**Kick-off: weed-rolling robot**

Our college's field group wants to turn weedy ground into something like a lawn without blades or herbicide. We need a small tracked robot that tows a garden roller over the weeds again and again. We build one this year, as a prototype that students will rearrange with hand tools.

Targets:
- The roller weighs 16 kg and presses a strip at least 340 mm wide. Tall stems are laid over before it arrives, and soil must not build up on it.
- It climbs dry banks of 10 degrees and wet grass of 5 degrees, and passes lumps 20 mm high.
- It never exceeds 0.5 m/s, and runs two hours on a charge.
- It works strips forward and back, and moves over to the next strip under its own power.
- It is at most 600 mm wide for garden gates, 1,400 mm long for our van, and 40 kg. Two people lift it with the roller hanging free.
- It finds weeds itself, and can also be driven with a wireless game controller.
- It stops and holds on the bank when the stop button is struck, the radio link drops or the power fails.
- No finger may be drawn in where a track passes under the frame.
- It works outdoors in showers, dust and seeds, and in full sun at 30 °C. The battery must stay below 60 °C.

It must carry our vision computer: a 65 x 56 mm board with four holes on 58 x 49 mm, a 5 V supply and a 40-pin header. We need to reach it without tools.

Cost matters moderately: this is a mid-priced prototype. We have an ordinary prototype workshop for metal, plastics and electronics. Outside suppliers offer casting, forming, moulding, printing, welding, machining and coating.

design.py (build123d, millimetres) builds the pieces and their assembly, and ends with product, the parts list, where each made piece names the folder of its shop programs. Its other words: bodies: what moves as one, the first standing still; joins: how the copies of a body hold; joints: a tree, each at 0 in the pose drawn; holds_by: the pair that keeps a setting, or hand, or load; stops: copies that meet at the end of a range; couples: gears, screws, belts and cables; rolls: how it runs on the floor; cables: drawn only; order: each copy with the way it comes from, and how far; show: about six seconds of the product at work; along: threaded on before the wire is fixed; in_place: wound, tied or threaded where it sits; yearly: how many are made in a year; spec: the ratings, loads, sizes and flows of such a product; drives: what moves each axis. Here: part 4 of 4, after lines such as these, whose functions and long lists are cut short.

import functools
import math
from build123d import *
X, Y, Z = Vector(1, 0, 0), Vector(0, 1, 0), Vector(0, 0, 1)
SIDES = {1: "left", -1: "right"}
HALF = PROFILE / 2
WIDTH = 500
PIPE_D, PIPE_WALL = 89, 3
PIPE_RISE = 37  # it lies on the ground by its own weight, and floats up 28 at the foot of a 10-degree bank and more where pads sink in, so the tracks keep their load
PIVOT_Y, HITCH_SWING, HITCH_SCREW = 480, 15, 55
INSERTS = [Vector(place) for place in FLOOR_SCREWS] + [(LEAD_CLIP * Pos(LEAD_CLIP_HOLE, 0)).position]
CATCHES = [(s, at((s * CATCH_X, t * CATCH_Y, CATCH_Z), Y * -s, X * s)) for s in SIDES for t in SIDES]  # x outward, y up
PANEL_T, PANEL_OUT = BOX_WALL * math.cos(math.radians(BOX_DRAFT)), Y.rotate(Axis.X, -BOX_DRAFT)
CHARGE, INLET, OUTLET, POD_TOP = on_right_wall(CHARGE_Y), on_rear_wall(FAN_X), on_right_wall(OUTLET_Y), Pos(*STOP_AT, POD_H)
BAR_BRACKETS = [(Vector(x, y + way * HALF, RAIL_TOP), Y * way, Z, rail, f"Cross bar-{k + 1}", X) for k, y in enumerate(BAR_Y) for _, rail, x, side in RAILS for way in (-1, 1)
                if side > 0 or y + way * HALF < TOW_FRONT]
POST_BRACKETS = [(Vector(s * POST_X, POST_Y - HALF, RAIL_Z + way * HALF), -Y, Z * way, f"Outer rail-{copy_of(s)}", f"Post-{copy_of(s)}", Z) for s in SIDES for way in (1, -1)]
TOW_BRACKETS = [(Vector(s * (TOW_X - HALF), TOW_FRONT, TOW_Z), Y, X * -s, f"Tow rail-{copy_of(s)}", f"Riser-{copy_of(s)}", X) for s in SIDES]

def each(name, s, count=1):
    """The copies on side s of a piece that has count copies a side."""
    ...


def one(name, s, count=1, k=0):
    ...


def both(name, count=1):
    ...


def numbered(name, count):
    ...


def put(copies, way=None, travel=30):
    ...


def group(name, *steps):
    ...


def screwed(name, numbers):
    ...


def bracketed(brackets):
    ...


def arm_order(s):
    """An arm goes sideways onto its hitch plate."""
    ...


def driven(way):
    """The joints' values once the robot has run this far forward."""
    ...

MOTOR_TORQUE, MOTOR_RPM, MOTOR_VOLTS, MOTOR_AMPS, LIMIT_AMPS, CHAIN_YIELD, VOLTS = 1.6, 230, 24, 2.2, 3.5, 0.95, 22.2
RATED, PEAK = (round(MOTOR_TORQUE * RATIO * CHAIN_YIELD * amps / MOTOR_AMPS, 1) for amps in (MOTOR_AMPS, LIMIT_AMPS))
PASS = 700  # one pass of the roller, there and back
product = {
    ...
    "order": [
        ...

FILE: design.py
        group("drum", put("Drum shell-1"), put("@left drum end", X), put("@right drum end", -X), put("Drum axle-1", X, WIDTH)),
        group("roller", put("@drum"), put("Filler seal-1", -X), put("Filler plug-1", -X)),
        *[group(f"{side} arm", put(one("Arm", s)), put(one("Arm cap", s), -Y), put([one(piece, s) for piece in ("Drum bush", "Hitch sleeve", "Swing pin")], X * -s),
                put(one("Swing washer", s), X * s), put(one("Swing bolt", s), X * s)) for s, side in SIDES.items()],
        group("camera board", put("Camera module-1"), put("Camera plug-1", Y)),
        group("camera front", put("Camera shell-1"), put("Camera window-1", -Y)),
        group("camera", put("Camera back-1"), put("Cable bush-1", Y), put("Camera gasket-1", -Y), put("@camera board", -Y), put("@camera front", -Y),
              put(numbered("Camera washer", 2), Y), put(numbered("Camera screw", 2), Y)),
        group("box", put("Box-1"), put(numbered("Floor insert", len(INSERTS)), -Z), put(["Stop body-1", "Stop head-1", "Stop seal-1"], Z),
              *[{"put": [copy], "path": [[0, 0, -down], [0, -60, 0]]} for copy, down in (("Stop nut-1", 6), ("Stop contacts-1", 3))],  # through the pod, from inside the box
              *[put(f"Filter mat-{k}", place.y_axis.direction, 50) for k, place in enumerate((INLET, OUTLET), 1)],
              put(["Motor gland-1", "Camera gland-1"], -Z), put(["Motor gland nut-1", "Gland nut-1"], Z, 90), put("Lead clip-1", -Z), put("Clip screw-1", -Z),
              put(both("Box bearer"), -Z), put(numbered("Floor screw", 4), -Z), put(["Drive board-1", "Computer-1"], Z, 90),
              put(numbered("Board screw", 6) + numbered("Computer screw", 4), Z, 90), put("USB plug-1", -X, 14), put(["Fan frame-1", "Fan rotor-1"], -PANEL_OUT, 20),
              put(["Charge socket-1", "Charge cap-1", "Charge seal-1"], CHARGE.z_axis.direction), put("Charge nut-1", -CHARGE.z_axis.direction, 18), put(["Switch body-1", "Switch rocker-1"], PANEL_OUT)),
        put("@left track"), put("@Cross bar-1", Z), put("@Cross bar-2", Z), put("@right track", -Z), *bracketed(BAR_BRACKETS),
        put("@left post", Y), *bracketed(POST_BRACKETS[:2]), {"put": ["@grey roller"], "path": [[-HALF, 0, 0], [0, PIPE_D, 0]]}, put("@right post", -X), *bracketed(POST_BRACKETS[2:]),
        *[put("@" + bar, Z) for bar in both("Riser")], put(both("Riser washer", 2), Z), *screwed("Riser screw", range(4)),
        *[put(f"@{side} tow rail", Z) for side in SIDES.values()], *[put(each(piece, s, 4)[:2], Z) for piece in ("Tow washer", "Tow screw") for s in SIDES], *bracketed(TOW_BRACKETS),
        *arm_order(1), put("@roller", -X, 50), *arm_order(-1), *[put(one("Drum washer", s), X * s) for s in SIDES], put(both("Drum clip"), -Y, 20),
        put("Scraper-1", -Y, 40), put(both("Tube sleeve"), Z), put(numbered("Scraper washer", 4)[:2], Z), put(both("Scraper bolt"), Z, 45),
        put(numbered("Scraper washer", 4)[2:], -Z), put(both("Scraper nut"), -Z),
        put("@camera", Z, 40), put(both("Camera foot washer"), Z), *screwed("Camera foot screw", range(2)),
        put("@box", Z, 60), put(both("Bearer washer", 2), Z), *screwed("Bearer screw", range(4)),
        put("Battery-1", Z, 90), {"put": ["Battery strap-1"], "in_place": "wound"}, put("Battery plug-1", Z), put("Lid gasket-1", Z), put("Lid-1", Z),
        *[put(each("Catch", s, 2), X * s) for s in SIDES], *[put(numbered("Catch pin", len(CATCHES))[k::2], Y * t, 22) for k, t in enumerate(SIDES)],
        put("Game controller-1", Z),
    ],
    "show": [{"move": {"main switch": 20}, "seconds": 0.4}, {"move": {**driven(PASS), "fan": 3600}, "seconds": 2.2}, {"move": {"pipe float": PIPE_RISE, "hitch": HITCH_SWING}, "seconds": 0.7},
             {"move": {"pipe float": 0, "hitch": 0}, "seconds": 0.7}, {"move": {**driven(0), "fan": 7200}, "seconds": 2.2}],
    "spec": {"grams": 35000,
             "volts": VOLTS, "watts": 90, "run_hours": 2, "loads": [{"joint": f"{side} track", "newton_metres": PEAK} for side in SIDES.values()]
             + [{"joint": "hitch", "newton_metres": 78}]},  # the roller hangs on the swing pins when the robot is lifted; in work the tractor tips before this load
}
